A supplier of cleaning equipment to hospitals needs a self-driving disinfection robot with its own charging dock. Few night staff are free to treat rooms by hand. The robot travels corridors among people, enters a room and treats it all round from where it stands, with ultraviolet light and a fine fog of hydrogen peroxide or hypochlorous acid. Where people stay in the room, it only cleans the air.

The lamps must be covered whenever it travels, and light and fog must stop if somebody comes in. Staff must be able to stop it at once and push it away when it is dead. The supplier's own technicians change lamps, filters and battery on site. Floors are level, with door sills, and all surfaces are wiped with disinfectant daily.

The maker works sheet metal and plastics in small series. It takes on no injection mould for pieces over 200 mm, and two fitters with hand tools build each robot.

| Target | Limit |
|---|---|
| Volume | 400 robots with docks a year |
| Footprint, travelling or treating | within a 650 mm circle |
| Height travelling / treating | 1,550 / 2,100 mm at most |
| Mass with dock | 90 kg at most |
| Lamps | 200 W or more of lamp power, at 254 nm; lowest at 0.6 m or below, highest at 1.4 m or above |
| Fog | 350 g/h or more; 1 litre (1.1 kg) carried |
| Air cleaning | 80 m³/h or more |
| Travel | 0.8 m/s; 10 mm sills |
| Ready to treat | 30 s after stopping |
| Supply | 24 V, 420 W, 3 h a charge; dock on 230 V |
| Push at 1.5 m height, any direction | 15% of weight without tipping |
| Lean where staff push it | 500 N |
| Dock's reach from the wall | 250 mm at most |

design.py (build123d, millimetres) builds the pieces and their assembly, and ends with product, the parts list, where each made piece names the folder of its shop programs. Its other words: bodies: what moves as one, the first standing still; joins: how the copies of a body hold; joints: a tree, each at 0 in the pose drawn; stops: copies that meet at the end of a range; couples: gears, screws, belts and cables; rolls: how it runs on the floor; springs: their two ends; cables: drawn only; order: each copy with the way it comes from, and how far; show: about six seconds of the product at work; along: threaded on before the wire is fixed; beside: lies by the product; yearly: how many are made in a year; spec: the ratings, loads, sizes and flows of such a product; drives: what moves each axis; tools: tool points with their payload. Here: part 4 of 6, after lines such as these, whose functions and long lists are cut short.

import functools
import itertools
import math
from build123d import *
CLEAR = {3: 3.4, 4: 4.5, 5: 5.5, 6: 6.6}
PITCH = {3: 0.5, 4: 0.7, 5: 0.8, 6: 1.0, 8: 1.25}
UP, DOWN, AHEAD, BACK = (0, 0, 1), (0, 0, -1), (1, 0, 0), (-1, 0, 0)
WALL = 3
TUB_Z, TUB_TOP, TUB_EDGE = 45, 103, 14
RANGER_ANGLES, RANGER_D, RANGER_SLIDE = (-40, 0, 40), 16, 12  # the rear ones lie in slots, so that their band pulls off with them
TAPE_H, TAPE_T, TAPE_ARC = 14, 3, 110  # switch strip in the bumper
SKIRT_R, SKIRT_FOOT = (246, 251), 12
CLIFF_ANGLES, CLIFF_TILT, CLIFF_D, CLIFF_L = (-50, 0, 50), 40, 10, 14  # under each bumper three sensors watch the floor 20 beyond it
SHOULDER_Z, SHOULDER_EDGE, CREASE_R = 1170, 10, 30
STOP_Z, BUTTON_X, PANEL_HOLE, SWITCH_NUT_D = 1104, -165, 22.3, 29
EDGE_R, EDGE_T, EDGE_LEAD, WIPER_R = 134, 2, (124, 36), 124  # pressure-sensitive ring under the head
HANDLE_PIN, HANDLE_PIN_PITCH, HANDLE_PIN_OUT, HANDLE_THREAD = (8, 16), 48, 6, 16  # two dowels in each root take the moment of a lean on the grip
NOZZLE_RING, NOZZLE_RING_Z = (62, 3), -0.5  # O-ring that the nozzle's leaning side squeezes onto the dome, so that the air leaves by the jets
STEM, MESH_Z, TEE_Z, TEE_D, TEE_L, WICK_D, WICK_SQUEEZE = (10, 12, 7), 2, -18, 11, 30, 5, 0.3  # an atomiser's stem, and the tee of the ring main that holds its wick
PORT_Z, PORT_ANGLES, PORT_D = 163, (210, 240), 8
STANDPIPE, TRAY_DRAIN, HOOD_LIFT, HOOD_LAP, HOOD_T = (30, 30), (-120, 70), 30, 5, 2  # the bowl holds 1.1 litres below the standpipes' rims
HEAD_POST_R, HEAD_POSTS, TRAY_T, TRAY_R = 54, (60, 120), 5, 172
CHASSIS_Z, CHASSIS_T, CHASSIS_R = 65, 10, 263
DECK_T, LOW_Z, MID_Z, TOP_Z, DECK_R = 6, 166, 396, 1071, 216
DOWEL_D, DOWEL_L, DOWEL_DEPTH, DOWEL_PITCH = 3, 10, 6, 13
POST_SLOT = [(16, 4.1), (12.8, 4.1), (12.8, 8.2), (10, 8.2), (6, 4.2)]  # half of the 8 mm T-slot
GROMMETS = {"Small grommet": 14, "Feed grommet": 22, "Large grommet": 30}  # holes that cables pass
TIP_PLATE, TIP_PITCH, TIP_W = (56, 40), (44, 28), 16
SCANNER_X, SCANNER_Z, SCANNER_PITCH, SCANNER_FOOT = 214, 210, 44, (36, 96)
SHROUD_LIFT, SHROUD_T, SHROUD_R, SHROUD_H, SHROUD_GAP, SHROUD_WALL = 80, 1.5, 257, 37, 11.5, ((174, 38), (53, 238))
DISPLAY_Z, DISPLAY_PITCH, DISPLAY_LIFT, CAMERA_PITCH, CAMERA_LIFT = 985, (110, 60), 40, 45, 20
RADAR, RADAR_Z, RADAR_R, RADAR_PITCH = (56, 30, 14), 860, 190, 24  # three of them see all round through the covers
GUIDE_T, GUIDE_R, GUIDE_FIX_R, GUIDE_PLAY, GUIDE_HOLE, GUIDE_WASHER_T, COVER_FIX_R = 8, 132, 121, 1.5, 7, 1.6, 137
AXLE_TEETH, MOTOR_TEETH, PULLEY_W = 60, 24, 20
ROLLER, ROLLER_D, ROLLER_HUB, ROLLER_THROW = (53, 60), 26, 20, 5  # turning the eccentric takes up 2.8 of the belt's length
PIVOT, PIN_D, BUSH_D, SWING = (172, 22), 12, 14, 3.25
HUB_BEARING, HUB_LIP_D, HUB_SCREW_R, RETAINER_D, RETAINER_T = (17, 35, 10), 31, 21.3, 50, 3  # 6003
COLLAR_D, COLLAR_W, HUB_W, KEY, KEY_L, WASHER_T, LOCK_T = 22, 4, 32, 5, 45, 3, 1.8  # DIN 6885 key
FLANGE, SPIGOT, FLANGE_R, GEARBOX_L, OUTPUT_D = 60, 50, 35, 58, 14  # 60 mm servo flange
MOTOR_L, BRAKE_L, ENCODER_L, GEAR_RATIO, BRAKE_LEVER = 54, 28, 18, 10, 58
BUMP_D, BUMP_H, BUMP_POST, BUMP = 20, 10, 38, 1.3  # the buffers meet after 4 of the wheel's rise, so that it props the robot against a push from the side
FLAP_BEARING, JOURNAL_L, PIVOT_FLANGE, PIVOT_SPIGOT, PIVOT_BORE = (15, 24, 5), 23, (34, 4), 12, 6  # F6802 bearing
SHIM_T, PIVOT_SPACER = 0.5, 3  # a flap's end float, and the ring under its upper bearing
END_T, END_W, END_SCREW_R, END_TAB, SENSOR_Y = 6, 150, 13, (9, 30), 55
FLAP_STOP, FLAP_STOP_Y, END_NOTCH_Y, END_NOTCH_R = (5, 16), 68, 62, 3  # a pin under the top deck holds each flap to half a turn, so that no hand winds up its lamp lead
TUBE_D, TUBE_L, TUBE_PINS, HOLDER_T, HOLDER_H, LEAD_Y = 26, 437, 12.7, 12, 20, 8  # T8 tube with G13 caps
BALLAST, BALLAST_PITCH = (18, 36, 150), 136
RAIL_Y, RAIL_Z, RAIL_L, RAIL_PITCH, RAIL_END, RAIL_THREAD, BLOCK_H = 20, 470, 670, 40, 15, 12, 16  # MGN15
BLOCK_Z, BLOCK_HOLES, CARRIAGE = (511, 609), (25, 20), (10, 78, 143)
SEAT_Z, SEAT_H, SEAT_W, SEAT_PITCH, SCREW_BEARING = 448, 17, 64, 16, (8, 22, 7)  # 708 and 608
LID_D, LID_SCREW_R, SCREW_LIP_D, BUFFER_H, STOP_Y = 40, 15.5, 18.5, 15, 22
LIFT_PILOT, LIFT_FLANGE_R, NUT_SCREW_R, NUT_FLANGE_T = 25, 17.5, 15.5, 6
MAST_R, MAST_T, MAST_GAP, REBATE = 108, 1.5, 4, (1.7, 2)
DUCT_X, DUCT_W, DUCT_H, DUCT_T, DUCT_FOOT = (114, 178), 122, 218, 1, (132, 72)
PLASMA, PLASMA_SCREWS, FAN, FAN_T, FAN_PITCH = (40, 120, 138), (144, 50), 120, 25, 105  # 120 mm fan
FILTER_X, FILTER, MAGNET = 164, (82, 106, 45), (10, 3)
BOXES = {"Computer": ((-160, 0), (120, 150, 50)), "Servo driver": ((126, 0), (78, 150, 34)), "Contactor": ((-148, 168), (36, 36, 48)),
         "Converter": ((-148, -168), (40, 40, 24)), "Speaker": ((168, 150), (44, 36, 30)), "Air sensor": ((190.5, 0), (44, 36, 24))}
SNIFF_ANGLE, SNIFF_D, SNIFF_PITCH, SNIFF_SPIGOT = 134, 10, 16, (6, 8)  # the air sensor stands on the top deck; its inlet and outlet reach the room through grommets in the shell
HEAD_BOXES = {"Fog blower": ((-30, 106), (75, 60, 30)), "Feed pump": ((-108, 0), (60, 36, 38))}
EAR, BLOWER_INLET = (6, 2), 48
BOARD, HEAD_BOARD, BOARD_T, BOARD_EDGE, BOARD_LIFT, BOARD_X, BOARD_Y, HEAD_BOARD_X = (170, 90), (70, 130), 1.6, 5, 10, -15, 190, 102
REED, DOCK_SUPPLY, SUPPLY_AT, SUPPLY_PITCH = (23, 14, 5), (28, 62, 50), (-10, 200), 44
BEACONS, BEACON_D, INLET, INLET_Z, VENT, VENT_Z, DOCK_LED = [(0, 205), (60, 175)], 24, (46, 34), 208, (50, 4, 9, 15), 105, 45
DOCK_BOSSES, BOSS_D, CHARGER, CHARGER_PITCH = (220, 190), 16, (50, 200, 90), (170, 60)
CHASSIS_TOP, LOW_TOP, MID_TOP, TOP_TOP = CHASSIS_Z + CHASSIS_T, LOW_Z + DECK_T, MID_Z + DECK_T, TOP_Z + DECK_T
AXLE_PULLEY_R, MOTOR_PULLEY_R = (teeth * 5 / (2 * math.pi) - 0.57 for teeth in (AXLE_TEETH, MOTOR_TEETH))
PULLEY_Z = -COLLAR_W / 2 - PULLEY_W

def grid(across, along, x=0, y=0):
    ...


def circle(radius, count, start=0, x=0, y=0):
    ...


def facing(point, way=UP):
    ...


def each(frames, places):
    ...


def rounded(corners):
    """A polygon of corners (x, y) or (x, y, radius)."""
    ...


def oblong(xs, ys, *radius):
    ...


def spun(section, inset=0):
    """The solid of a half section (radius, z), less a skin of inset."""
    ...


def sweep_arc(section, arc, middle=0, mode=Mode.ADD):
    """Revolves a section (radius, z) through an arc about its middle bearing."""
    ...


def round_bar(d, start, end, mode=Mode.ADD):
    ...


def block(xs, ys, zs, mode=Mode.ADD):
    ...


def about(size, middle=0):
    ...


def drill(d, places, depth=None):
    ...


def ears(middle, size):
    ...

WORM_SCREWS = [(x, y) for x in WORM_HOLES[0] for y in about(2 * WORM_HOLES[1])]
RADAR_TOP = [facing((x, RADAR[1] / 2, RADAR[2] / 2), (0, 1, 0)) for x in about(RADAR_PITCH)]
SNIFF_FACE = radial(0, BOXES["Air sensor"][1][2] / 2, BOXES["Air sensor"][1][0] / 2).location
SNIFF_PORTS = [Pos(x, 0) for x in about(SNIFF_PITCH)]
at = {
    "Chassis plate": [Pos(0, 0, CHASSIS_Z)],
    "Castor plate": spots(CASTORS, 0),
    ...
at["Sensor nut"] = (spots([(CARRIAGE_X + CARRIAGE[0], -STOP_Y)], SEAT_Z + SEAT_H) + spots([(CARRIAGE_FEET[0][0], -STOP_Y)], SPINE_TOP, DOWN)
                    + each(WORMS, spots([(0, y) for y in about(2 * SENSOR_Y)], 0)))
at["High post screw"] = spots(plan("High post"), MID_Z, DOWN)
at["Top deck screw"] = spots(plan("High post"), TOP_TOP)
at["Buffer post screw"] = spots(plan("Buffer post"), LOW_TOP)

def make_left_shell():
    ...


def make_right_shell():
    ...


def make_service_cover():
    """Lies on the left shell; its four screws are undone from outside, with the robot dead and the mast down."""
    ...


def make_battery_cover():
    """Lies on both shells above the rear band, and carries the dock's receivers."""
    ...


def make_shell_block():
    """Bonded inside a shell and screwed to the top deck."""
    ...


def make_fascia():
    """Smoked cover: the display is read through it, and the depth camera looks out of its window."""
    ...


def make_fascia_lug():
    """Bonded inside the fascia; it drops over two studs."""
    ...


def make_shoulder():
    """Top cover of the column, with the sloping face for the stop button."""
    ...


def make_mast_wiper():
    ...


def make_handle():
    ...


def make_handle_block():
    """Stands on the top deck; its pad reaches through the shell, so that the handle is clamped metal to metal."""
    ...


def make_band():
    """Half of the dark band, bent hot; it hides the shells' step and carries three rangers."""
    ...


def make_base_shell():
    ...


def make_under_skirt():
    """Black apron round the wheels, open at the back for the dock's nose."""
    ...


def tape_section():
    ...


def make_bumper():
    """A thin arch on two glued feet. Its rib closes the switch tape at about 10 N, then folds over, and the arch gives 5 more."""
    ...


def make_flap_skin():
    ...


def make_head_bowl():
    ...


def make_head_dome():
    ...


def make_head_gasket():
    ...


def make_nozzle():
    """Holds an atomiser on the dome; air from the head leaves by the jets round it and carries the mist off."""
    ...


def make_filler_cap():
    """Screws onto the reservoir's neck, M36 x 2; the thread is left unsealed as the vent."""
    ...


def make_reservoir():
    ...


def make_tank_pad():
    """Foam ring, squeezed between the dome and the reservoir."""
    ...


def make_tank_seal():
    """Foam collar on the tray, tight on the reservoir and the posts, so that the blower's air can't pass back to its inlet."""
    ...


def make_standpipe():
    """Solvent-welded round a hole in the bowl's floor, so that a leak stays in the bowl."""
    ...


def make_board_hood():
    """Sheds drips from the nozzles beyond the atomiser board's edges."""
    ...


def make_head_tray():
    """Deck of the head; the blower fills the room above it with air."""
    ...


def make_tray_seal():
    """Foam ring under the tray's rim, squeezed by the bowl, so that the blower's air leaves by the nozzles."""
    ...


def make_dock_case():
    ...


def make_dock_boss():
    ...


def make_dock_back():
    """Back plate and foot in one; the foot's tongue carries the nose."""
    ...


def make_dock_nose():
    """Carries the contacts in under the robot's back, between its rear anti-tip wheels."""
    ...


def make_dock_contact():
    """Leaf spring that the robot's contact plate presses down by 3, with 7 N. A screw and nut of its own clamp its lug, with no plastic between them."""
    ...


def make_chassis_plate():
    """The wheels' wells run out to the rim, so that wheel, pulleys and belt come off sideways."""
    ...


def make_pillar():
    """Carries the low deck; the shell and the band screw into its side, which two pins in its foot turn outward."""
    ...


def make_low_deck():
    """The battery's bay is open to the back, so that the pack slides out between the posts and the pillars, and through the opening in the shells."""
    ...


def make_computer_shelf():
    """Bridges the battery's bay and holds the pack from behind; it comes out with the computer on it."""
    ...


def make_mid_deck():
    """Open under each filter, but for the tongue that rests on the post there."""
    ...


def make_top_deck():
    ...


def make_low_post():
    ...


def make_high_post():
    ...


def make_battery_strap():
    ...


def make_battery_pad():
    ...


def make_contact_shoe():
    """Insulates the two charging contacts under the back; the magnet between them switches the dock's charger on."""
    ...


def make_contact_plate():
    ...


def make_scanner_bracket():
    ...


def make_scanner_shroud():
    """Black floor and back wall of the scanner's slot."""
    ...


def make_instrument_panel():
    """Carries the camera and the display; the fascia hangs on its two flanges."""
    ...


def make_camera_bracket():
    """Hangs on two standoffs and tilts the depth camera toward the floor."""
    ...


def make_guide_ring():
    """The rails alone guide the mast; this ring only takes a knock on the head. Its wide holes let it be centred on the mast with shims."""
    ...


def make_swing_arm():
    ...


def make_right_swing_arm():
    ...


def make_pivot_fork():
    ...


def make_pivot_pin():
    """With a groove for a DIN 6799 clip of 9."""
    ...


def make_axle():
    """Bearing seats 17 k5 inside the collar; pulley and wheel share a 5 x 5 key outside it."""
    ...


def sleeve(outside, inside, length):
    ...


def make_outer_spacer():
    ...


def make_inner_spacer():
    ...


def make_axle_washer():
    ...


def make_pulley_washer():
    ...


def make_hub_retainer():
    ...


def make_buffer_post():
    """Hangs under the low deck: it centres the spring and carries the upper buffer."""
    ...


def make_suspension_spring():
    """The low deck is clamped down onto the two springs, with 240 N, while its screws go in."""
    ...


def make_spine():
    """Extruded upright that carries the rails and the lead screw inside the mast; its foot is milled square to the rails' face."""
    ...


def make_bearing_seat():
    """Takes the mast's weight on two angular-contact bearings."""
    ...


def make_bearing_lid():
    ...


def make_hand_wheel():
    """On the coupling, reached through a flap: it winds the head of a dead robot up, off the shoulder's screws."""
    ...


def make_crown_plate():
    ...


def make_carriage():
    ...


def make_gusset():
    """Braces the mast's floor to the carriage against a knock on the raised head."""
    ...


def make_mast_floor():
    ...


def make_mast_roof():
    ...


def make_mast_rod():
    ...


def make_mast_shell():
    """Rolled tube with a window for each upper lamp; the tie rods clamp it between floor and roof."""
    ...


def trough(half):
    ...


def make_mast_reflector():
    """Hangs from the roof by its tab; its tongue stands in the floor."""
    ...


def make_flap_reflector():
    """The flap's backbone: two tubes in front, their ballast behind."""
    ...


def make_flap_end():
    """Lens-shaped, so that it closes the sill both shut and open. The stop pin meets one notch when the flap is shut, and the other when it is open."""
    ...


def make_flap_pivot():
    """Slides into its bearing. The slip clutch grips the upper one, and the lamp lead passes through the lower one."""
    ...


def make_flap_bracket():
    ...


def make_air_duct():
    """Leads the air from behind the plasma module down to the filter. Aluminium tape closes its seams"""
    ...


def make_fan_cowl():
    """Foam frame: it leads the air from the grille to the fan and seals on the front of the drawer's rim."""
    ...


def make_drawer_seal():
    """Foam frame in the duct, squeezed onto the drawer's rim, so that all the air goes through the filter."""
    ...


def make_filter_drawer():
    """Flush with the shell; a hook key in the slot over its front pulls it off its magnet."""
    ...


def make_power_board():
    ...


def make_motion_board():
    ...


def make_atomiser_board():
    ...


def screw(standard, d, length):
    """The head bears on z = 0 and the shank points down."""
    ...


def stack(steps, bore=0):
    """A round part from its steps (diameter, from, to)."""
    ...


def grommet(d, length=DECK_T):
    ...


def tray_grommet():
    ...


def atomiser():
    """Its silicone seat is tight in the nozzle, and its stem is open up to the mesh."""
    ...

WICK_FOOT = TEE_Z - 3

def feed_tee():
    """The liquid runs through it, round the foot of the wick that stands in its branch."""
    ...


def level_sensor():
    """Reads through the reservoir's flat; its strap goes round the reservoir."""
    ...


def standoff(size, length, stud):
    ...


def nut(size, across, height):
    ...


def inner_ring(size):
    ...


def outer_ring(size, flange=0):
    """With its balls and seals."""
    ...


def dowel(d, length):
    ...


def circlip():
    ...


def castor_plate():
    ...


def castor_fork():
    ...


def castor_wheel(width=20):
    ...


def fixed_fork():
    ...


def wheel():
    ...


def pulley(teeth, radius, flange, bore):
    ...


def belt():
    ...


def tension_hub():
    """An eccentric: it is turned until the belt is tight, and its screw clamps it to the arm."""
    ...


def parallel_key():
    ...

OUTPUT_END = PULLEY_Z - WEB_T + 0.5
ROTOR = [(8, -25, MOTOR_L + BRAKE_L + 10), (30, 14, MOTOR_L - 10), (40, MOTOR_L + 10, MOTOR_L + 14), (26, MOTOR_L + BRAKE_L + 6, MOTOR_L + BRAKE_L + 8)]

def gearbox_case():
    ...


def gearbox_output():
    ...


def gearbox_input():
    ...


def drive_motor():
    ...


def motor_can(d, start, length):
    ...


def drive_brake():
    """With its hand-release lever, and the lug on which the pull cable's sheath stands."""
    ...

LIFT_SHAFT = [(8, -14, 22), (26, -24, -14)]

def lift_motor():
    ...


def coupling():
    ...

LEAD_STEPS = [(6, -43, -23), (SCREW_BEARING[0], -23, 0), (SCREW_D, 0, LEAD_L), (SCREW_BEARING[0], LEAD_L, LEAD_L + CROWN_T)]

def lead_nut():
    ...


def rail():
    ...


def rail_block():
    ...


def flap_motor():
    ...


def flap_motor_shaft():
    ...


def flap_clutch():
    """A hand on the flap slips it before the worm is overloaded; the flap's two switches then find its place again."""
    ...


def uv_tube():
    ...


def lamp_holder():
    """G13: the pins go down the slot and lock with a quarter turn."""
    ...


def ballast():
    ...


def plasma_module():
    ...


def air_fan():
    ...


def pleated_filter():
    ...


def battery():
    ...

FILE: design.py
def boxed(size, fins=0, inlet=0):
    """An electrical unit in a case with two ears."""
    length, width, height = size
    with BuildPart() as case:
        extrude(oblong(about(length), about(width), 4), height)
        extrude(oblong(about(16), about(width + 4 * EAR[0]), 3), EAR[1])
        drill(CLEAR[4], ears((0, 0), size))
        for k in range(fins):
            block(about(4, (k - (fins - 1) / 2) * 8), about(width), (height - 8, height), Mode.SUBTRACT)
        if inlet:
            drill(inlet, [(0, 0)], height - 4)
            block((0, length), about(inlet - 14), (6, height - 4), Mode.SUBTRACT)
    return case.part


def air_sensor():
    (d, length), ports = SNIFF_SPIGOT, each([SNIFF_FACE], SNIFF_PORTS)
    with BuildPart() as case:
        add(boxed(BOXES["Air sensor"][1]))
        with Locations(*ports):
            round_bar(d, 0, length)
        drill(d - 2, ports, length + 2)
    return case.part


def laser_scanner():
    with BuildPart() as case:
        extrude(oblong(about(60), about(60), 5), 46)
        round_bar(48, 46, 76)
        with Locations((0, 0, 81)):
            Cone(24, 19, 10)
        drill(3, grid(SCANNER_PITCH, SCANNER_PITCH), 7)
    return case.part


def instrument(width, height, depth, holes):
    with BuildPart() as case:
        extrude(oblong(about(width), about(height), 6), depth)
        drill(3, holes, 6)
    return case.part


def presence_sensor():
    with BuildPart() as case:
        add(instrument(*RADAR, [(x, 0) for x in about(CAMERA_PITCH)]))
        drill(3, RADAR_TOP, 7)
    return case.part


def slot_nut():
    with BuildPart() as part:
        extrude(rounded(trough([(14.6, 3.9), (POST_SLOT[1][0], 3.9), (POST_SLOT[1][0], 6.7), (8.8, 6.7)])), 10, both=True)
        drill(5, [facing((0, 0, 0), AHEAD)])
    return part.part


def arc_strip(section, arc):
    with BuildPart() as part:
        sweep_arc(section, arc)
    return part.part


def mushroom():
    return spun(rounded([(0, -8), (7, -8), (7, 6), (20, 6), (20, 13, 5), (0, 15)]))


def stop_switch():
    with BuildPart() as case:
        add(stack([(30, 0, 3), (22, -14, 0), (21, -42, -14)]))
        drill(14, [(0, 0, 0)], 8)
    return case.part


def mains_inlet():
    with BuildPart() as case:
        block(about(INLET[0] + 8), about(INLET[1] + 8), (0, 2))
        extrude(oblong(about(INLET[0] - 0.2), about(INLET[1] - 0.2), 2), -25)
        extrude(Plane.XZ * rounded([(-INLET[0] / 2 - 0.5, -WALL - 0.15), (INLET[0] / 2 + 0.5, -WALL - 0.15), (INLET[0] / 2 - 1, -12), (1 - INLET[0] / 2, -12)]), 4, both=True)
        block((-18, 2), about(24), (-14, 2), Mode.SUBTRACT)
        block((8, 19), about(20), (2, 5))
    return case.part


def mains_unit(size, screws):
    depth, width, height = size
    with BuildPart() as case:
        extrude(oblong(about(width), about(height), 3), depth)
        drill(4, screws, 8)
    return case.part


SCREWS = {
    "Castor screw": ("ISO7380", 5, 12), "Pillar screw": ("ISO4762", 6, 20), "Low deck screw": ("ISO4762", 6, 16), "Shoe screw": ("ISO10642", 4, 20),
    "Contact screw": ("ISO10642", 3, 12), "Fork screw": ("ISO10642", 5, 20), "Retainer screw": ("ISO4762", 3, 10), "Axle screw": ("ISO7380", 6, 16),
    "Gearbox screw": ("ISO10642", 5, 20), "Motor screw": ("ISO4762", 4, 16), "Pulley screw": ("ISO7380", 5, 12), "Low post screw": ("ISO4762", 6, 20),
    "Mid deck screw": ("ISO10642", 6, 20), "High post screw": ("ISO4762", 6, 20), "Top deck screw": ("ISO10642", 6, 20), "Strap screw": ("ISO7380", 5, 8),
    "Box screw": ("ISO7380", 4, 8), "Board screw": ("ISO7380", 3, 6), "Scanner bracket screw": ("ISO7380", 4, 8), "Scanner screw": ("ISO7380", 3, 8),
    "Shroud screw": ("ISO7380", 4, 8), "Lift motor screw": ("ISO4762", 4, 12), "Spine screw": ("ISO4762", 6, 20), "Rail screw": ("ISO4762", 3, 14),
    "Carriage screw": ("ISO4762", 3, 14), "Seat screw": ("ISO4762", 6, 40), "Lid screw": ("ISO4762", 3, 10), "Nut screw": ("ISO4762", 4, 14),
    "Crown screw": ("ISO4762", 6, 20), "Gusset screw": ("ISO4762", 5, 20), "Floor screw": ("ISO10642", 5, 20), "Rod foot screw": ("ISO10642", 4, 20),
    "Rod top screw": ("ISO10642", 4, 16), "Roof screw": ("ISO10642", 3, 8), "Guide screw": ("ISO4762", 4, 16), "Flap end screw": ("ISO7380", 4, 8),
    "Pivot screw": ("ISO10642", 3, 10), "Flag screw": ("ISO4762", 4, 6), "Flap bracket screw": ("ISO7380", 4, 8),
    "Flap motor screw": ("ISO7380", 3, 6), "Holder screw": ("ISO7380", 3, 6), "Ballast screw": ("ISO7380", 3, 6), "Duct screw": ("ISO7380", 4, 6),
    "Plasma screw": ("ISO7380", 4, 8), "Fan screw": ("ISO7380", 4, 30), "Panel screw": ("ISO7380", 5, 10), "Instrument screw": ("ISO7380", 3, 8),
    "Shell block screw": ("ISO4762", 4, 20), "Band screw": ("ISO7380", 4, 16), "Skirt screw": ("ISO7380", 4, 12), "Handle block screw": ("ISO4762", 6, 50),
    "Handle screw": ("ISO10642", 6, 25), "Cover screw": ("ISO10642", 3, 10), "Dome screw": ("ISO7380", 5, 12), "Tray screw": ("ISO7380", 4, 8),
    "Nozzle screw": ("TAPPING", 2.9, 9.5), "Dock screw": ("TAPPING", 4.2, 16), "Charger screw": ("ISO7380", 4, 8), "Leaf screw": ("ISO7380", 4, 10),
    "Tension screw": ("ISO4762", 6, 30), "Shelf screw": ("ISO7380", 5, 12), "Lug screw": ("ISO7380", 4, 6), "Terminal screw": ("ISO7380", 4, 8),
    "Service screw": ("ISO7380", 4, 8), "Presence screw": ("ISO7380", 3, 12), "Hand wheel screw": ("ISO4026", 4, 12),
    "Anti-tip screw": ("ISO7380", 5, 12), "Buffer post screw": ("ISO10642", 6, 16), "Battery cover screw": ("ISO7380", 4, 8), "Camera screw": ("ISO7380", 3, 6),
    "Air sensor screw": ("ISO7380", 4, 6),
}
STANDOFFS = {  # thread, length, length of the stud
    "Board standoff": (3, BOARD_LIFT, 5),
    "Hood standoff": (3, HOOD_LIFT, 6),
    "Shroud standoff": (4, SHROUD_LIFT, 6),
    "Camera standoff": (3, CAMERA_LIFT, 5),
    "Display standoff": (3, DISPLAY_LIFT, 5),
    "Skirt standoff": (4, CHASSIS_Z - TUB_Z - WALL, 5),
    "Cover standoff": (3, SHOULDER_Z - WALL - TOP_TOP, 6),
    "Low head post": (5, HEAD_POSTS[0], 8),
    "High head post": (5, HEAD_POSTS[1], 12),
}


def placed(name, shape=None):
    """Every copy of a piece; screws and standoffs come from their tables."""
    if shape is None:
        shape = screw(*SCREWS[name]) if name in SCREWS else standoff(*STANDOFFS[name])
    return [place * shape for place in at.get(name, [Location()])]


if __name__ == "__main__":
    assembly = Compound(children=[
        *placed("Chassis plate", make_chassis_plate()),  # Chassis plate
        *placed("Pillar", make_pillar()),  # Pillar
        *placed("Low deck", make_low_deck()),  # Low deck
        *placed("Computer shelf", make_computer_shelf()),  # Computer shelf
        *placed("Mid deck", make_mid_deck()),  # Mid deck
        *placed("Top deck", make_top_deck()),  # Top deck
        *placed("Low post", make_low_post()),  # Low post
        *placed("High post", make_high_post()),  # High post
        *placed("Battery strap", make_battery_strap()),  # Battery strap
        *placed("Battery pad", make_battery_pad()),  # Battery pad
        *placed("Contact shoe", make_contact_shoe()),  # Contact shoe
        *placed("Contact plate", make_contact_plate()),  # Contact plate
        *placed("Scanner bracket", make_scanner_bracket()),  # Scanner bracket
        *placed("Scanner shroud", make_scanner_shroud()),  # Scanner shroud
        *placed("Instrument panel", make_instrument_panel()),  # Instrument panel
        *placed("Camera bracket", make_camera_bracket()),  # Camera bracket
        *placed("Guide ring", make_guide_ring()),  # Guide ring
        *placed("Swing arm", make_swing_arm()),  # Swing arm
        *placed("Right swing arm", make_right_swing_arm()),  # Right swing arm
        *placed("Pivot fork", make_pivot_fork()),  # Pivot fork
        *placed("Pivot pin", make_pivot_pin()),  # Pivot pin
        *placed("Axle", make_axle()),  # Axle
        *placed("Outer spacer", make_outer_spacer()),  # Outer spacer
        *placed("Inner spacer", make_inner_spacer()),  # Inner spacer
        *placed("Axle washer", make_axle_washer()),  # Axle washer
        *placed("Pulley washer", make_pulley_washer()),  # Pulley washer
        *placed("Hub retainer", make_hub_retainer()),  # Hub retainer
        *placed("Suspension spring", make_suspension_spring()),  # Suspension spring
        *placed("Buffer post", make_buffer_post()),  # Buffer post
        *placed("Spine", make_spine()),  # Spine
        *placed("Bearing seat", make_bearing_seat()),  # Bearing seat
        *placed("Bearing lid", make_bearing_lid()),  # Bearing lid
        *placed("Hand wheel", make_hand_wheel()),  # Hand wheel
        *placed("Crown plate", make_crown_plate()),  # Crown plate
        *placed("Carriage", make_carriage()),  # Carriage
        *placed("Gusset", make_gusset()),  # Gusset
        *placed("Mast floor", make_mast_floor()),  # Mast floor
        *placed("Mast roof", make_mast_roof()),  # Mast roof
        *placed("Mast rod", make_mast_rod()),  # Mast rod
        *placed("Mast shell", make_mast_shell()),  # Mast shell
        *placed("Mast reflector", make_mast_reflector()),  # Mast reflector
        *placed("Flap skin", make_flap_skin()),  # Flap skin
        *placed("Flap reflector", make_flap_reflector()),  # Flap reflector
        *placed("Flap end", make_flap_end()),  # Flap end
        *placed("Flap pivot", make_flap_pivot()),  # Flap pivot
        *placed("Flap bracket", make_flap_bracket()),  # Flap bracket
        *placed("Air duct", make_air_duct()),  # Air duct
        *placed("Fan cowl", make_fan_cowl()),  # Fan cowl
        *placed("Filter drawer", make_filter_drawer()),  # Filter drawer
        *placed("Drawer seal", make_drawer_seal()),  # Drawer seal
        *placed("Power board", make_power_board()),  # Power board
        *placed("Motion board", make_motion_board()),  # Motion board
        *placed("Atomiser board", make_atomiser_board()),  # Atomiser board
        *placed("Left shell", make_left_shell()),  # Left shell
        *placed("Right shell", make_right_shell()),  # Right shell
        *placed("Service cover", make_service_cover()),  # Service cover
        *placed("Battery cover", make_battery_cover()),  # Battery cover
        *placed("Shell block", make_shell_block()),  # Shell block
        *placed("Fascia", make_fascia()),  # Fascia
        *placed("Fascia lug", make_fascia_lug()),  # Fascia lug
        *placed("Shoulder", make_shoulder()),  # Shoulder
        *placed("Mast wiper", make_mast_wiper()),  # Mast wiper
        *placed("Handle", make_handle()),  # Handle
        *placed("Handle block", make_handle_block()),  # Handle block
        *placed("Band", make_band()),  # Band
        *placed("Base shell", make_base_shell()),  # Base shell
        *placed("Under skirt", make_under_skirt()),  # Under skirt
        *placed("Bumper", make_bumper()),  # Bumper
        *placed("Head bowl", make_head_bowl()),  # Head bowl
        *placed("Head dome", make_head_dome()),  # Head dome
        *placed("Head gasket", make_head_gasket()),  # Head gasket
        *placed("Head tray", make_head_tray()),  # Head tray
        *placed("Tray seal", make_tray_seal()),  # Tray seal
        *placed("Nozzle", make_nozzle()),  # Nozzle
        *placed("Filler cap", make_filler_cap()),  # Filler cap
        *placed("Reservoir", make_reservoir()),  # Reservoir
        *placed("Tank pad", make_tank_pad()),  # Tank pad
        *placed("Tank seal", make_tank_seal()),  # Tank seal
        *placed("Standpipe", make_standpipe()),  # Standpipe
        *placed("Board hood", make_board_hood()),  # Board hood
        *placed("Dock case", make_dock_case()),  # Dock case
        *placed("Dock boss", make_dock_boss()),  # Dock boss
        *placed("Dock back", make_dock_back()),  # Dock back

        *placed("Dock nose", make_dock_nose()),  # Dock nose
        *placed("Dock contact", make_dock_contact()),  # Dock contact
        *placed("Castor plate", castor_plate()),  # Castor plate
        *placed("Castor fork", castor_fork()),  # Castor fork
        *placed("Castor wheel", castor_wheel()),  # Castor wheel
        *placed("Anti-tip fork", fixed_fork()),  # Anti-tip fork
        *placed("Anti-tip wheel", castor_wheel(TIP_W)),  # Anti-tip wheel
        *placed("Droop pad", spun(rounded([(0, 0), (6, 0), (5, -3), (0, -3)]))),  # Droop pad
        *placed("Board support", stack([(12, 0, BOARD_LIFT)])),  # Board support
        *placed("Pillar pin", sleeve(DOWEL_D, DOWEL_D - 1.2, DOWEL_L)),  # Pillar pin
        *placed("Handle pin", dowel(*HANDLE_PIN)),  # Handle pin
        *placed("Pivot bush", stack([(20, 0, 1), (BUSH_D, -10, 0)], PIN_D)),  # Pivot bush
        *placed("Pivot clip", circlip()),  # Pivot clip
        *placed("Hub bearing outer", outer_ring(HUB_BEARING)),  # Hub bearing outer
        *placed("Hub bearing inner", inner_ring(HUB_BEARING)),  # Hub bearing inner
        *placed("Axle lock", sleeve(10.8, 6.5, LOCK_T)),  # Axle lock
        *placed("Pulley lock", sleeve(9, 5.4, LOCK_T)),  # Pulley lock
        *placed("Axle key", parallel_key()),  # Axle key
        *placed("Axle pulley", pulley(AXLE_TEETH, AXLE_PULLEY_R, 36, HUB_BEARING[0])),  # Axle pulley
        *placed("Motor pulley", pulley(MOTOR_TEETH, MOTOR_PULLEY_R, 2 * MOTOR_PULLEY_R + 6, OUTPUT_D)),  # Motor pulley
        *placed("Drive belt", belt()),  # Drive belt
        *placed("Tension hub", tension_hub()),  # Tension hub
        *placed("Tension roller", stack([(ROLLER_D, PULLEY_Z + 1.1, -3.1)], ROLLER_HUB + 0.06)),  # Tension roller
        *placed("Wheel", wheel()),  # Wheel
        *placed("Gearbox case", gearbox_case()),  # Gearbox case
        *placed("Gearbox output", gearbox_output()),  # Gearbox output
        *placed("Gearbox input", gearbox_input()),  # Gearbox input
        *placed("Drive motor", drive_motor()),  # Drive motor
        *placed("Drive rotor", stack(ROTOR)),  # Drive rotor
        *placed("Drive brake", drive_brake()),  # Drive brake
        *placed("Drive encoder", motor_can(48, MOTOR_L + BRAKE_L, ENCODER_L)),  # Drive encoder
        *placed("Arm buffer", stack([(BUMP_D, 0, BUMP_H), (6, -8, 0)])),  # Arm buffer
        *placed("Deck buffer", stack([(BUMP_D, 0, BUMP_H), (6, -8, 0)])),  # Deck buffer
        *placed("Battery", battery()),  # Battery
        *placed("Computer", boxed(BOXES["Computer"][1], 13)),  # Computer
        *placed("Servo driver", boxed(BOXES["Servo driver"][1], 8)),  # Servo driver
        *placed("Contactor", boxed(BOXES["Contactor"][1])),  # Contactor
        *placed("Converter", boxed(BOXES["Converter"][1], 4)),  # Converter
        *placed("Speaker", boxed(BOXES["Speaker"][1])),  # Speaker
        *placed("Air sensor", air_sensor()),  # Air sensor
        *placed("Port grommet", stack([(SNIFF_D + 4, 0, 2), (SNIFF_D + 0.6, -WALL, 0)], SNIFF_SPIGOT[0] - 0.3)),  # Port grommet
        *placed("Laser scanner", laser_scanner()),  # Laser scanner
        *placed("Lift motor", lift_motor()),  # Lift motor
        *placed("Lift motor shaft", stack(LIFT_SHAFT)),  # Lift motor shaft
        *placed("Coupling", coupling()),  # Coupling
        *placed("Rail", rail()),  # Rail
        *placed("Rail block", rail_block()),  # Rail block
        *placed("Thrust bearing outer", outer_ring(SCREW_BEARING)),  # Thrust bearing outer
        *placed("Thrust bearing inner", inner_ring(SCREW_BEARING)),  # Thrust bearing inner
        *placed("Top bearing outer", outer_ring(SCREW_BEARING)),  # Top bearing outer
        *placed("Top bearing inner", inner_ring(SCREW_BEARING)),  # Top bearing inner
        *placed("Lead screw", stack(LEAD_STEPS)),  # Lead screw
        *placed("Lead nut", lead_nut()),  # Lead nut
        *placed("Lock nut", stack([(12, 0, 3), (16, 3, 8)], 8)),  # Lock nut
        *placed("Lift buffer", stack([(15, 0, BUFFER_H), (4, -8, 0)])),  # Lift buffer
        *placed("Lift switch", stack([(8, 0, 22)])),  # Lift switch
        *placed("Flap switch", stack([(8, 0, 22)])),  # Flap switch
        *placed("Flap stop", sleeve(FLAP_STOP[0], FLAP_STOP[0] - 2, FLAP_STOP[1])),  # Flap stop
        *placed("Sensor nut", nut(8, 13, 4)),  # Sensor nut
        *placed("Reflector nut", stack([(6.3, 0, 1.5), (4.2, -0.9, 0)], 3)),  # Reflector nut
        *placed("Guide washer", sleeve(12, 4.3, GUIDE_WASHER_T)),  # Guide washer
        *placed("Flap bearing outer", outer_ring(FLAP_BEARING, 1)),  # Flap bearing outer
        *placed("Flap bearing inner", inner_ring(FLAP_BEARING)),  # Flap bearing inner
        *placed("Pivot shim", sleeve(FLAP_BEARING[0] + 3, FLAP_BEARING[0] + 0.1, SHIM_T)),  # Pivot shim
        *placed("Pivot spacer", sleeve(FLAP_BEARING[0] + 3, FLAP_BEARING[0] + 0.1, PIVOT_SPACER)),  # Pivot spacer
        *placed("Flap clutch", flap_clutch()),  # Flap clutch
        *placed("Pivot sleeve", stack([(10, 0, 1.5), (PIVOT_BORE + 0.2, -JOURNAL_L - 1 - PIVOT_FLANGE[1] - END_T, 0)], 4.5)),  # Pivot sleeve
        *placed("Flap motor", flap_motor()),  # Flap motor
        *placed("Flap motor shaft", flap_motor_shaft()),  # Flap motor shaft
        *placed("UV tube", uv_tube()),  # UV tube
        *placed("Lamp holder", lamp_holder()),  # Lamp holder
        *placed("Ballast", ballast()),  # Ballast
        *placed("Plasma module", plasma_module()),  # Plasma module
        *placed("Air fan", air_fan()),  # Air fan
        *placed("Filter", pleated_filter()),  # Filter
        *placed("Drawer magnet", stack([(MAGNET[0], 0, MAGNET[1])])),  # Drawer magnet
        *placed("Shoe magnet", stack([(MAGNET[0], 0, MAGNET[1])])),  # Shoe magnet
        *placed("Slot nut", slot_nut()),  # Slot nut
        *placed("Depth camera", instrument(90, 25, 25, [(x, 0) for x in about(CAMERA_PITCH)])),  # Depth camera
        *placed("Display", instrument(124, 76, 12, grid(*DISPLAY_PITCH))),  # Display
        *placed("Presence sensor", presence_sensor()),  # Presence sensor
        *placed("Fascia stud", stack([(4, 0, 12)])),  # Fascia stud
        *placed("Fascia nut", nut(4, 7, 3.2)),  # Fascia nut
        *placed("Camera nut", nut(3, 5.5, 2.4)),  # Camera nut
        *placed("Nose stud", stack([(4, 0, 25)])),  # Nose stud
        *placed("Nose nut", nut(4, 7, 3.2)),  # Nose nut
        *placed("Small grommet", grommet(GROMMETS["Small grommet"])),  # Small grommet
        *placed("Feed grommet", grommet(GROMMETS["Feed grommet"])),  # Feed grommet
        *placed("Large grommet", grommet(GROMMETS["Large grommet"])),  # Large grommet
        *placed("Chassis grommet", grommet(GROMMETS["Small grommet"], CHASSIS_T)),  # Chassis grommet
        *placed("Antenna", stack([(10, 0, 55), (6, -DECK_T, 0)])),  # Antenna
        *placed("Ranger", stack([(RANGER_D + 4, 0, 1), (RANGER_D + 0.5, -18, 0)])),  # Ranger
        *placed("Cliff sensor", stack([(CLIFF_D + 3, 0, 1), (CLIFF_D + 0.5, -CLIFF_L, 0)])),  # Cliff sensor
        *placed("Dock receiver", stack([(RANGER_D + 4, 0, 1), (RANGER_D + 0.5, -12, 0)])),  # Dock receiver
        *placed("Bumper switch", arc_strip(tape_section(), TAPE_ARC)),  # Bumper switch
        *placed("Light strip", arc_strip(oblong((SKIRT_R[0] + 1, SKIRT_R[0] + 6), (-1.5, 0)), 300)),  # Light strip
        *placed("Stop switch", stop_switch()),  # Stop switch
        *placed("Stop button", mushroom()),  # Stop button
        *placed("Power button", stack([(25, 0, 1.5), (22, -14, 0), (20, -30, -14)])),  # Power button
        *placed("Switch nut", sleeve(SWITCH_NUT_D, 22, 5)),  # Switch nut
        *placed("Release bush", stop_switch()),  # Release bush
        *placed("Release knob", spun(rounded([(0, -8), (7, -8), (7, 12), (15, 12, 2), (15, 20, 3), (0, 20)]))),  # Release knob
        *placed("Service insert", stack([(8, 0, 1.5), (5.55, 0.2 - WALL, 0)], 4)),  # Service insert
        *placed("Safety edge", sleeve(2 * EDGE_R, 2 * (MAST_R + MAST_GAP), EDGE_T)),  # Safety edge
        *placed("Fog blower", boxed(HEAD_BOXES["Fog blower"][1], inlet=BLOWER_INLET)),  # Fog blower
        *placed("Feed pump", boxed(HEAD_BOXES["Feed pump"][1])),  # Feed pump
        *placed("Tray insert", stack([(5, -5, 0)], 4)),  # Tray insert
        *placed("Board insert", stack([(4, -5, 0)], 3)),  # Board insert
        *placed("Tank barb", stack([(8, 2, 3.5), (4, -11, 12)], 2)),  # Tank barb
        *placed("Barb grommet", stack([(12, 0, 2), (PORT_D + 0.6, -5, 0)], 3.8)),  # Barb grommet
        *placed("Level sensor", level_sensor()),  # Level sensor
        *placed("Leak sensor", stack([(20, 0, 8)])),  # Leak sensor
        *placed("Tray grommet", tray_grommet()),  # Tray grommet
        *placed("Atomiser", atomiser()),  # Atomiser
        *placed("Feed tee", feed_tee()),  # Feed tee
        *placed("Wick", stack([(WICK_D, WICK_FOOT, MESH_Z + WICK_SQUEEZE)])),  # Wick
        *placed("Nozzle ring", Torus(sum(NOZZLE_RING) / 2, NOZZLE_RING[1] / 2)),  # Nozzle ring
        *placed("Charger", mains_unit(CHARGER, grid(*CHARGER_PITCH))),  # Charger
        *placed("Dock supply", mains_unit(DOCK_SUPPLY, [(x, 0) for x in about(SUPPLY_PITCH)])),  # Dock supply
        *placed("Reed switch", extrude(oblong(about(REED[0]), about(REED[1]), 1), REED[2])),  # Reed switch
        *placed("Terminal nut", nut(4, 7, 3.2)),  # Terminal nut
        *placed("Mains inlet", mains_inlet()),  # Mains inlet
        *placed("Earth stud", stack([(4, 0, 12)])),  # Earth stud
        *placed("Earth lug", sleeve(9, 4.3, LOCK_T)),  # Earth lug
        *placed("Contact lug", sleeve(9, 4.3, LOCK_T)),  # Contact lug
        *placed("Earth nut", nut(4, 7, 3.2)),  # Earth nut
        *placed("Beacon", stack([(BEACON_D + 4, 0, 1), (BEACON_D + 0.6, -12, 0)])),  # Beacon
        *placed("Dock lamp", stack([(5.8, 0, 1), (5, 1, 8.6), (3, -4, 0)])),  # Dock lamp
        *placed("Board standoff"),  # Board standoff
        *placed("Hood standoff"),  # Hood standoff
        *placed("Shroud standoff"),  # Shroud standoff
        *placed("Camera standoff"),  # Camera standoff
        *placed("Display standoff"),  # Display standoff
        *placed("Skirt standoff"),  # Skirt standoff
        *placed("Cover standoff"),  # Cover standoff
        *placed("Low head post"),  # Low head post
        *placed("High head post"),  # High head post
        *placed("Castor screw"),  # Castor screw
        *placed("Anti-tip screw"),  # Anti-tip screw
        *placed("Buffer post screw"),  # Buffer post screw
        *placed("Pillar screw"),  # Pillar screw
        *placed("Low deck screw"),  # Low deck screw
        *placed("Shoe screw"),  # Shoe screw
        *placed("Contact screw"),  # Contact screw
        *placed("Lug screw"),  # Lug screw
        *placed("Fork screw"),  # Fork screw
        *placed("Retainer screw"),  # Retainer screw
        *placed("Axle screw"),  # Axle screw
        *placed("Gearbox screw"),  # Gearbox screw
        *placed("Motor screw"),  # Motor screw
        *placed("Pulley screw"),  # Pulley screw
        *placed("Tension screw"),  # Tension screw
        *placed("Low post screw"),  # Low post screw
        *placed("Mid deck screw"),  # Mid deck screw
        *placed("High post screw"),  # High post screw
        *placed("Top deck screw"),  # Top deck screw
        *placed("Strap screw"),  # Strap screw
        *placed("Shelf screw"),  # Shelf screw
        *placed("Box screw"),  # Box screw
        *placed("Air sensor screw"),  # Air sensor screw
        *placed("Board screw"),  # Board screw
        *placed("Scanner bracket screw"),  # Scanner bracket screw
        *placed("Scanner screw"),  # Scanner screw
        *placed("Shroud screw"),  # Shroud screw
        *placed("Lift motor screw"),  # Lift motor screw
        *placed("Spine screw"),  # Spine screw
        *placed("Rail screw"),  # Rail screw
        *placed("Carriage screw"),  # Carriage screw
        *placed("Seat screw"),  # Seat screw
        *placed("Lid screw"),  # Lid screw
        *placed("Hand wheel screw"),  # Hand wheel screw
        *placed("Nut screw"),  # Nut screw
        *placed("Crown screw"),  # Crown screw
        *placed("Gusset screw"),  # Gusset screw
        *placed("Floor screw"),  # Floor screw
        *placed("Rod foot screw"),  # Rod foot screw
        *placed("Rod top screw"),  # Rod top screw
        *placed("Roof screw"),  # Roof screw
        *placed("Guide screw"),  # Guide screw
        *placed("Flap end screw"),  # Flap end screw
        *placed("Pivot screw"),  # Pivot screw
        *placed("Flag screw"),  # Flag screw
        *placed("Flap bracket screw"),  # Flap bracket screw
        *placed("Flap motor screw"),  # Flap motor screw
        *placed("Holder screw"),  # Holder screw
        *placed("Ballast screw"),  # Ballast screw
        *placed("Duct screw"),  # Duct screw
        *placed("Plasma screw"),  # Plasma screw
        *placed("Fan screw"),  # Fan screw
        *placed("Panel screw"),  # Panel screw
        *placed("Presence screw"),  # Presence screw
        *placed("Instrument screw"),  # Instrument screw
        *placed("Camera screw"),  # Camera screw
        *placed("Shell block screw"),  # Shell block screw
        *placed("Band screw"),  # Band screw
        *placed("Skirt screw"),  # Skirt screw
        *placed("Handle block screw"),  # Handle block screw
        *placed("Handle screw"),  # Handle screw
        *placed("Cover screw"),  # Cover screw
        *placed("Service screw"),  # Service screw
        *placed("Battery cover screw"),  # Battery cover screw
        *placed("Dome screw"),  # Dome screw
        *placed("Tray screw"),  # Tray screw
        *placed("Nozzle screw"),  # Nozzle screw
        *placed("Dock screw"),  # Dock screw
        *placed("Charger screw"),  # Charger screw
        *placed("Leaf screw"),  # Leaf screw
        *placed("Terminal screw"),  # Terminal screw
    ])


# ---- The product ----

WHITE, BLACK, RUBBER, ALU, STEEL, ZINC = "#f0f0ee plastic", "black plastic", "black rubber", "aluminium", "stainless steel", "zinc steel"


def made(name, material, finish):
    return {name: {"folder": name.lower().replace(" ", "_"), "material": material, "finish": finish}}


def unit(name, finish, grams, *threads, **more):
    return {"bought": name, "finish": finish, "grams": grams, "threads": sum(threads, []), **more}


def thread(male, d, start, end, pitch=None):
    return {"male": male, "d": d, "pitch": pitch or PITCH[d], "from": list(start), "to": list(end)}


def holes(size, points, z, depth):
    return [thread(False, size, (x, y, z), (x, y, z + depth)) for x, y in points]


def side_holes(size, points, x, depth):
    return [thread(False, size, (x, y, z), (x + depth, y, z)) for y, z in points]


def stud(size, length, pitch=None):
    return [thread(True, size, (0, 0, 0), (0, 0, length), pitch)]


PROXIMITY = unit("inductive proximity switch M8, 24 V, PNP, 3 mm on all metals", STEEL, 10, stud(8, 22, 1))
pieces = {
    **made("Chassis plate", "mild steel S235", "black paint"),
    **made("Pillar", "aluminium 6061-T6", ALU),
    **made("Low deck", "aluminium 5052-H32", ALU),
    **made("Computer shelf", "aluminium 5052-H32", ALU),
    **made("Mid deck", "aluminium 5052-H32", ALU),
    **made("Top deck", "aluminium 5052-H32", ALU),
    **made("Low post", "aluminium 6063-T6", ALU),
    **made("High post", "aluminium 6063-T6", ALU),
    **made("Battery strap", "mild steel S235", ZINC),
    **made("Battery pad", "foam", "grey foam"),
    **made("Contact shoe", "acetal (POM)", BLACK),
    **made("Contact plate", "copper", "nickel"),
    **made("Scanner bracket", "aluminium 5052-H32", ALU),
    **made("Scanner shroud", "aluminium 5052-H32", "black paint"),
    **made("Instrument panel", "aluminium 5052-H32", "black paint"),
    **made("Camera bracket", "aluminium 5052-H32", ALU),
    **made("Guide ring", "acetal (POM)", WHITE),
    **made("Swing arm", "aluminium 6061-T6", ALU),
    **made("Right swing arm", "aluminium 6061-T6", ALU),
    **made("Pivot fork", "aluminium 6061-T6", ALU),
    **made("Pivot pin", "stainless steel 303", STEEL),
    **made("Axle", "steel C45", "blackened steel"),
    **made("Outer spacer", "aluminium 6061-T6", ALU),
    **made("Inner spacer", "stainless steel 303", STEEL),
    **made("Axle washer", "stainless steel 304", STEEL),
    **made("Pulley washer", "stainless steel 304", STEEL),
    **made("Hub retainer", "stainless steel 304", STEEL),
    **made("Suspension spring", "spring steel", "blackened steel"),
    **made("Buffer post", "aluminium 6061-T6", ALU),
    **made("Spine", "aluminium 6063-T6", ALU),
    **made("Bearing seat", "aluminium 6061-T6", ALU),
    **made("Bearing lid", "stainless steel 304", STEEL),
    **made("Hand wheel", "aluminium 5052-H32", ALU),
    **made("Crown plate", "aluminium 6061-T6", ALU),
    **made("Carriage", "aluminium 6061-T6", ALU),
    **made("Gusset", "aluminium 6061-T6", ALU),
    **made("Mast floor", "aluminium 5052-H32", ALU),
    **made("Mast roof", "aluminium 5052-H32", ALU),
    **made("Mast rod", "aluminium 6061-T6", ALU),
    **made("Mast shell", "aluminium 5052-H32", "white paint"),
    **made("Mast reflector", "aluminium 1050-H14", ALU),
    **made("Flap skin", "ASA", WHITE),
    **made("Flap reflector", "aluminium 1050-H14", ALU),
    **made("Flap end", "aluminium 5052-H32", ALU),
    **made("Flap pivot", "stainless steel 303", STEEL),
    **made("Flap bracket", "aluminium 5052-H32", ALU),
    **made("Air duct", "stainless steel 430", STEEL),
    **made("Fan cowl", "foam", "grey foam"),
    **made("Filter drawer", "ASA", WHITE),
    **made("Drawer seal", "foam", "grey foam"),
    **made("Power board", "FR4", "green plastic"),
    **made("Motion board", "FR4", "green plastic"),
    **made("Atomiser board", "FR4", "green plastic"),
    **made("Left shell", "ASA", WHITE),
    **made("Right shell", "ASA", WHITE),
    **made("Service cover", "ASA", WHITE),
    **made("Battery cover", "ASA", WHITE),
    **made("Shell block", "ASA", WHITE),
    **made("Fascia", "PC", "#5a5d61 plastic"),
    **made("Fascia lug", "PC", "#5a5d61 plastic"),
    **made("Shoulder", "ASA", WHITE),
    **made("Mast wiper", "rubber EPDM", "light grey rubber"),
    **made("Handle", "aluminium 6063-T6", "#b4b6b6 paint"),
    **made("Handle block", "aluminium 6061-T6", ALU),
    **made("Band", "ASA", BLACK),
    **made("Base shell", "ASA", WHITE),
    **made("Under skirt", "ABS", BLACK),
    **made("Bumper", "rubber EPDM", RUBBER),
    **made("Head bowl", "ASA", WHITE),
    **made("Head dome", "ASA", WHITE),
    **made("Head gasket", "rubber EPDM", "grey rubber"),
    **made("Head tray", "PP", WHITE),
    **made("Tray seal", "foam", "grey foam"),
    **made("Nozzle", "PP", WHITE),
    **made("Filler cap", "PP", WHITE),
    **made("Reservoir", "HDPE", WHITE),
    **made("Tank pad", "foam", "grey foam"),
    **made("Tank seal", "foam", "grey foam"),
    **made("Standpipe", "ABS", WHITE),
    **made("Board hood", "PP", WHITE),
    **made("Dock case", "ABS", WHITE),
    **made("Dock boss", "ABS", WHITE),
    **made("Dock back", "mild steel S235", "white paint"),
    **made("Dock nose", "ABS", WHITE),
    **made("Dock contact", "phosphor bronze", "nickel"),
    "Castor plate": unit("low swivel castor 50 mm, plate 60 x 60, ball races, 60 kg", ZINC, 90),
    "Castor fork": unit("low swivel castor 50 mm, plate 60 x 60, ball races, 60 kg", ZINC, 110),
    "Castor wheel": unit("low swivel castor 50 mm, plate 60 x 60, ball races, 60 kg", "grey rubber", 50),
    "Anti-tip fork": unit("fixed castor 50 x 16, plate 56 x 40, 50 kg", ZINC, 85),
    "Anti-tip wheel": unit("fixed castor 50 x 16, plate 56 x 40, 50 kg", "grey rubber", 40),
    "Droop pad": {"bought": "FOOT 12x3"},
    "Board support": unit("self-adhesive rubber foot 12 x 10", RUBBER, 1, material="rubber EPDM"),
    "Pillar pin": unit("spring pin ISO 8752 3 x 10", "blackened steel", 0.3),
    "Handle pin": {"bought": "ISO2338 8x16"},
    "Pivot bush": unit("flanged polymer bush 12 x 14 x 10", "#c9b458 plastic", 1, material="acetal (POM)"),
    "Pivot clip": {"bought": "DIN6799 9"},
    "Hub bearing outer": {"bought": "BEARING 6003"},
    "Hub bearing inner": {"bought": "BEARING 6003"},
    "Axle lock": unit("pair of wedge-lock washers M6", STEEL, 1),
    "Pulley lock": unit("pair of wedge-lock washers M5", STEEL, 0.5),
    "Axle key": unit("parallel key DIN 6885 A 5 x 5 x 45", STEEL, 8),
    "Axle pulley": unit("timing pulley 60-5MGT-15, bore 17 with keyway", ALU, 300),
    "Motor pulley": unit("flanged timing pulley 24-5MGT-15, bore 14 with keyway", ALU, 50),
    "Drive belt": unit("timing belt GT3 460-5MGT-15", RUBBER, 28, material="rubber CR"),
    "Tension hub": unit("eccentric tension roller 26 x 18 with sealed bearing, throw 5", STEEL, 45),
    "Tension roller": unit("eccentric tension roller 26 x 18 with sealed bearing, throw 5", STEEL, 30),
    "Wheel": unit("drive wheel 150 x 32, polyurethane on aluminium, bore 17 with keyway", RUBBER, 800, material="aluminium 6061-T6"),
    "Gearbox case": unit("planetary gearbox 60 mm, 10:1, with clamp hub", ALU, 560, holes(5, circle(FLANGE_R, 4, 45), 0, 12), holes(4, circle(FLANGE_R, 4, 45), GEARBOX_L, -11)),
    "Gearbox output": unit("planetary gearbox 60 mm, 10:1, with clamp hub", STEEL, 250, holes(5, [(0, 0)], OUTPUT_END, 12)),
    "Gearbox input": unit("planetary gearbox 60 mm, 10:1, with clamp hub", STEEL, 100),
    "Drive motor": unit("brushless servo motor 24 V 100 W 3000 rpm with hand-released spring brake and 1000-line encoder", "black paint", 650),
    "Drive rotor": unit("brushless servo motor 24 V 100 W 3000 rpm with hand-released spring brake and 1000-line encoder", STEEL, 250),
    "Drive brake": unit("brushless servo motor 24 V 100 W 3000 rpm with hand-released spring brake and 1000-line encoder", ZINC, 300),
    "Drive encoder": unit("brushless servo motor 24 V 100 W 3000 rpm with hand-released spring brake and 1000-line encoder", BLACK, 60),
    "Arm buffer": unit("rubber buffer 20 x 10, M6 stud", RUBBER, 10, stud(6, -8), material="rubber NR"),
    "Deck buffer": unit("rubber buffer 20 x 10, M6 stud", RUBBER, 10, stud(6, -8), material="rubber NR"),
    "Battery": unit("battery pack LiFePO4 25.6 V 50 Ah with protection board, thermistor, 50 A fuse and pull strap", "#28508c plastic", 11500),
    "Computer": unit("fanless industrial computer 12 V 25 W with inertial unit, CAN and WLAN", ALU, 1000),
    "Servo driver": unit("two-axis servo driver 24 V 2 x 15 A with brake outputs, CAN", "black paint", 450),
    "Contactor": unit("DC contactor 24 V 50 A", BLACK, 150),
    "Converter": unit("DC converter 24 V to 12 V 5 A", ALU, 90),
    "Speaker": unit("loudspeaker 4 ohm 3 W in a box", BLACK, 60),
    "Air sensor": unit("peroxide, humidity, temperature and PM2.5 sensor module 5 V, aspirated, with two spigots", "grey plastic", 50),
    "Port grommet": unit("silicone grommet 6 for a hole of 10", "light grey rubber", 1, material="silicone"),
    "Laser scanner": unit("laser scanner 270 degrees 24 V 4 W", BLACK, 250, holes(3, grid(SCANNER_PITCH, SCANNER_PITCH), 0, 7)),
    "Lift motor": unit("planetary gear motor 24 V 40 W 5:1 with encoder", ZINC, 560, holes(4, circle(LIFT_FLANGE_R, 4, 45), 0, -8)),
    "Lift motor shaft": unit("planetary gear motor 24 V 40 W 5:1 with encoder", STEEL, 50),
    "Coupling": unit("clamp coupling 24 x 30, bores 8 and 6", ALU, 30),
    "Rail": unit("linear guide MGN15C, 670 long, two blocks", STEEL, 710),
    "Rail block": unit("linear guide MGN15C, 670 long, two blocks", STEEL, 60, side_holes(3, grid(*BLOCK_HOLES), BLOCK_H, -5)),
    "Thrust bearing outer": unit("angular-contact ball bearing 708, 8 x 22 x 7", STEEL, 8),
    "Thrust bearing inner": unit("angular-contact ball bearing 708, 8 x 22 x 7", STEEL, 4),
    "Top bearing outer": {"bought": "BEARING 608"},
    "Top bearing inner": {"bought": "BEARING 608"},
    "Lead screw": unit("lead screw Tr12x3, stainless, with machined ends and polymer nut", STEEL, 520, [thread(True, 8, (0, 0, -14), (0, 0, -23), 1)]),
    "Lead nut": unit("lead screw Tr12x3, stainless, with machined ends and polymer nut", "#c9b458 plastic", 18),
    "Lock nut": unit("bearing lock nut M8x1", STEEL, 7, [thread(False, 8, (0, 0, 0), (0, 0, 8), 1)]),
    "Lift buffer": unit("polyurethane buffer 15 x 15, 95 Shore A, M4 stud", RUBBER, 6, stud(4, -8), material="rubber PU"),  # hard, so that the stalled lift stops short of its switches
    "Lift switch": PROXIMITY,
    "Flap switch": PROXIMITY,
    "Flap stop": unit("stainless spring pin ISO 8752 5 x 16", STEEL, 1.5),
    "Sensor nut": unit("thin lock nut M8x1", STEEL, 3, [thread(False, 8, (0, 0, 0), (0, 0, 4), 1)]),
    "Reflector nut": {"bought": "CLINCH M3"},
    "Guide washer": unit("thick washer DIN 7349 M4", STEEL, 1.2),
    "Flap bearing outer": unit("flanged stainless ball bearing F6802-2RS, 15 x 24 x 5", STEEL, 5),
    "Flap bearing inner": unit("flanged stainless ball bearing F6802-2RS, 15 x 24 x 5", STEEL, 3),
    "Pivot shim": unit("shim ring 15 x 18 x 0.5", STEEL, 0.3),
    "Pivot spacer": unit("spacer ring 15 x 18 x 3", STEEL, 2),
    "Flap clutch": unit("slip clutch 32 x 28 set to 2.5 N m, clamp hubs 15 and 6", STEEL, 75),
    "Pivot sleeve": unit("cable sleeve grommet 4.5 x 34", RUBBER, 1, material="silicone"),
    "Flap motor": unit("worm gear motor 24 V 5 W 300:1, self-locking, with Hall encoder", ZINC, 160, holes(3, WORM_SCREWS, 0, 5.5)),
    "Flap motor shaft": unit("worm gear motor 24 V 5 W 300:1, self-locking, with Hall encoder", STEEL, 15),
    "UV tube": unit("low-ozone UV-C tube lamp T8 25 W, G13, 253.7 nm", "#bfe9ff plastic", 75, material="glass"),
    "Lamp holder": unit("ceramic lamp holder G13 with contact clip", WHITE, 18, holes(3, [(HOLDER_T / 2, 0)], 0, 7)),
    "Ballast": unit("electronic ballast 24 V DC for one or two tubes of 25 W", WHITE, 150, side_holes(3, [(0, z) for z in about(BALLAST_PITCH)], 0, 7)),
    "Plasma module": unit("plasma air cleaner module 24 V 15 W", "grey plastic", 450, side_holes(4, grid(FAN_PITCH, FAN_PITCH), 0, -9), [thread(False, 4, (PLASMA_SCREWS[0] - DUCT_X[1], y, z), (PLASMA_SCREWS[0] - DUCT_X[1], y - math.copysign(9, y), z)) for y, z in grid(PLASMA[1], 2 * PLASMA_SCREWS[1])]),
    "Air fan": unit("high-pressure fan 120 x 25, 24 V 13 W, 215 Pa", BLACK, 260),
    "Filter": unit("pleated electret PM2.5 and carbon filter element with a foam gasket, 60 Pa at 50 m3/h", WHITE, 70),
    "Drawer magnet": {"bought": "MAGNET 10x3"},
    "Shoe magnet": {"bought": "MAGNET 10x3"},
    "Slot nut": unit("T-slot nut M5 with spring ball, for 8 mm slots", ZINC, 9, side_holes(5, [(0, 0)], 14.6, -5.8)),
    "Depth camera": unit("depth camera, 87 x 58 degrees, USB 5 V 3 W", BLACK, 75, holes(3, [(x, 0) for x in about(CAMERA_PITCH)], 0, 6)),
    "Display": unit("5 inch display 5 V 3 W", BLACK, 160, holes(3, grid(*DISPLAY_PITCH), 0, 6)),
    "Presence sensor": unit("radar presence sensor for vehicles, 60 GHz, 130 degrees, 8 m, 24 V 2 W, fail-safe relay contact", BLACK, 35, holes(3, [(x, 0) for x in about(CAMERA_PITCH)], 0, 6),
                            [thread(False, 3, s.position, (s * Pos(0, 0, -7)).position) for s in RADAR_TOP]),
    "Fascia stud": {"bought": "STUD M4x12"},
    "Fascia nut": {"bought": "ISO4032 M4"},
    "Camera nut": {"bought": "ISO4032 M3"},
    "Nose stud": {"bought": "STUD M4x25"},
    "Nose nut": {"bought": "ISO4032 M4"},
    "Small grommet": unit("sleeve grommet 12 for a hole of 14", RUBBER, 1, material="rubber EPDM"),
    "Feed grommet": unit("sleeve grommet 20 for a hole of 22", RUBBER, 1, material="rubber EPDM"),
    "Large grommet": unit("sleeve grommet 28 for a hole of 30", RUBBER, 2, material="rubber EPDM"),
    "Chassis grommet": unit("sleeve grommet 12 x 10 for a hole of 14", RUBBER, 1, material="rubber EPDM"),
    "Antenna": unit("WLAN stub antenna, M6 foot", BLACK, 12, stud(6, -DECK_T)),
    "Ranger": unit("ultrasonic ranger 5 V in a rubber grommet", BLACK, 10, material="rubber EPDM"),
    "Cliff sensor": unit("time-of-flight cliff sensor 5 V, RS-485, in a rubber grommet", WHITE, 4, material="rubber EPDM"),
    "Dock receiver": unit("infrared docking receiver 3.3 V in a rubber grommet", BLACK, 6, material="rubber EPDM"),
    "Bumper switch": unit("tape switch 14 x 3, 24 V, closes at 5 N", RUBBER, 30, material="rubber EPDM"),
    "Light strip": unit("LED strip 24 V 4 W, violet", "#503070 plastic", 25),
    "Stop switch": unit("emergency stop switch 22 mm, latching, two NC contacts, 24 V 3 A", BLACK, 35, stud(22, -14, 1)),
    "Stop button": unit("emergency stop switch 22 mm, latching, two NC contacts, 24 V 3 A", "#701018 plastic", 12),
    "Power button": unit("push-button switch 22 mm, 24 V 2 A", STEEL, 30, stud(22, -14, 1)),
    "Switch nut": unit("ring nut M22x1", BLACK, 4, [thread(False, 22, (0, 0, 0), (0, 0, 5), 1)]),
    "Release bush": unit("twist-lock pull knob 22 mm with twin Bowden cables and an NC contact", BLACK, 160, stud(22, -14, 1)),
    "Release knob": unit("twist-lock pull knob 22 mm with twin Bowden cables and an NC contact", BLACK, 15),
    "Service insert": unit("flanged knurled brass insert M4 for a hole of 5.5", "brass", 1, holes(4, [(0, 0)], 1.5, -1.3 - WALL)),
    "Safety edge": unit("pressure-sensitive switch mat, ring 268 x 224 x 2, with 8k2 end resistor", "light grey rubber", 45, material="rubber EPDM"),
    "Fog blower": unit("radial blower 24 V 8 W", BLACK, 90),
    "Feed pump": unit("peristaltic pump 24 V 4 W, 20 mL/min", "#28508c plastic", 110),
    "Feed tee": unit("PP reducing hose tee 4 x 7 x 4", WHITE, 1, material="PP"),
    "Wick": unit("polyester felt wick 5 x 23", "white felt", 0.1, material="felt"),
    "Tray insert": {"bought": "INSERT M4x5"},
    "Board insert": {"bought": "INSERT M3x5"},
    "Tank barb": unit("PP double hose barb 4 mm", WHITE, 1, material="PP"),
    "Barb grommet": unit("silicone grommet 4 for a hole of 8", "light grey rubber", 1, material="silicone"),
    "Level sensor": unit("capacitive level sensor 3.3 V, potted, with strap clip", BLACK, 5),
    "Leak sensor": unit("leak sensor 3.3 V, potted", BLACK, 5),
    "Tray grommet": unit("three-hole sealing grommet for a hole of 22", RUBBER, 3, material="rubber EPDM"),
    "Atomiser": unit("ultrasonic mesh atomiser 20 mm, 108 kHz 2 W, in a silicone seat", "light grey rubber", 4, material="silicone"),
    "Nozzle ring": {"bought": "ORING 62x3", "material": "silicone"},
    "Charger": unit("battery charger 230 V to 29.2 V 10 A with fuse, fan and enable input", ALU, 1100, holes(4, grid(*CHARGER_PITCH), 0, 8)),
    "Dock supply": unit("encapsulated power supply 230 V to 5 V 2 A with fuse", BLACK, 120, holes(4, [(x, 0) for x in about(SUPPLY_PITCH)], 0, 8)),
    "Reed switch": unit("reed switch in a flat case 23 x 14 x 5", WHITE, 4),
    "Terminal nut": {"bought": "ISO4032 M4"},
    "Mains inlet": unit("snap-in IEC C14 inlet with switch and fuse, 250 V 10 A", BLACK, 35),
    "Earth stud": {"bought": "STUD M4x12"},
    "Earth lug": unit("earth ring terminal M4 between two toothed lock washers", ZINC, 1),
    "Contact lug": unit("copper ring terminal M4 with a conical spring washer", ZINC, 1),
    "Earth nut": {"bought": "ISO4032 M4"},
    "Beacon": unit("infrared docking beacon 5 V in a rubber grommet", BLACK, 10, material="rubber EPDM"),
    "Dock lamp": unit("green LED 5 mm with built-in resistor, 5 V 12 mA", "green plastic", 0.3),
    **{name: unit(f"hexagon standoff M{size} x {length}, male and female", STEEL, round(0.02 * size**2 * length), stud(size, -foot), holes(size, [(0, 0)], length, -min(length - 3, 12)))
       for name, (size, length, foot) in STANDOFFS.items()},
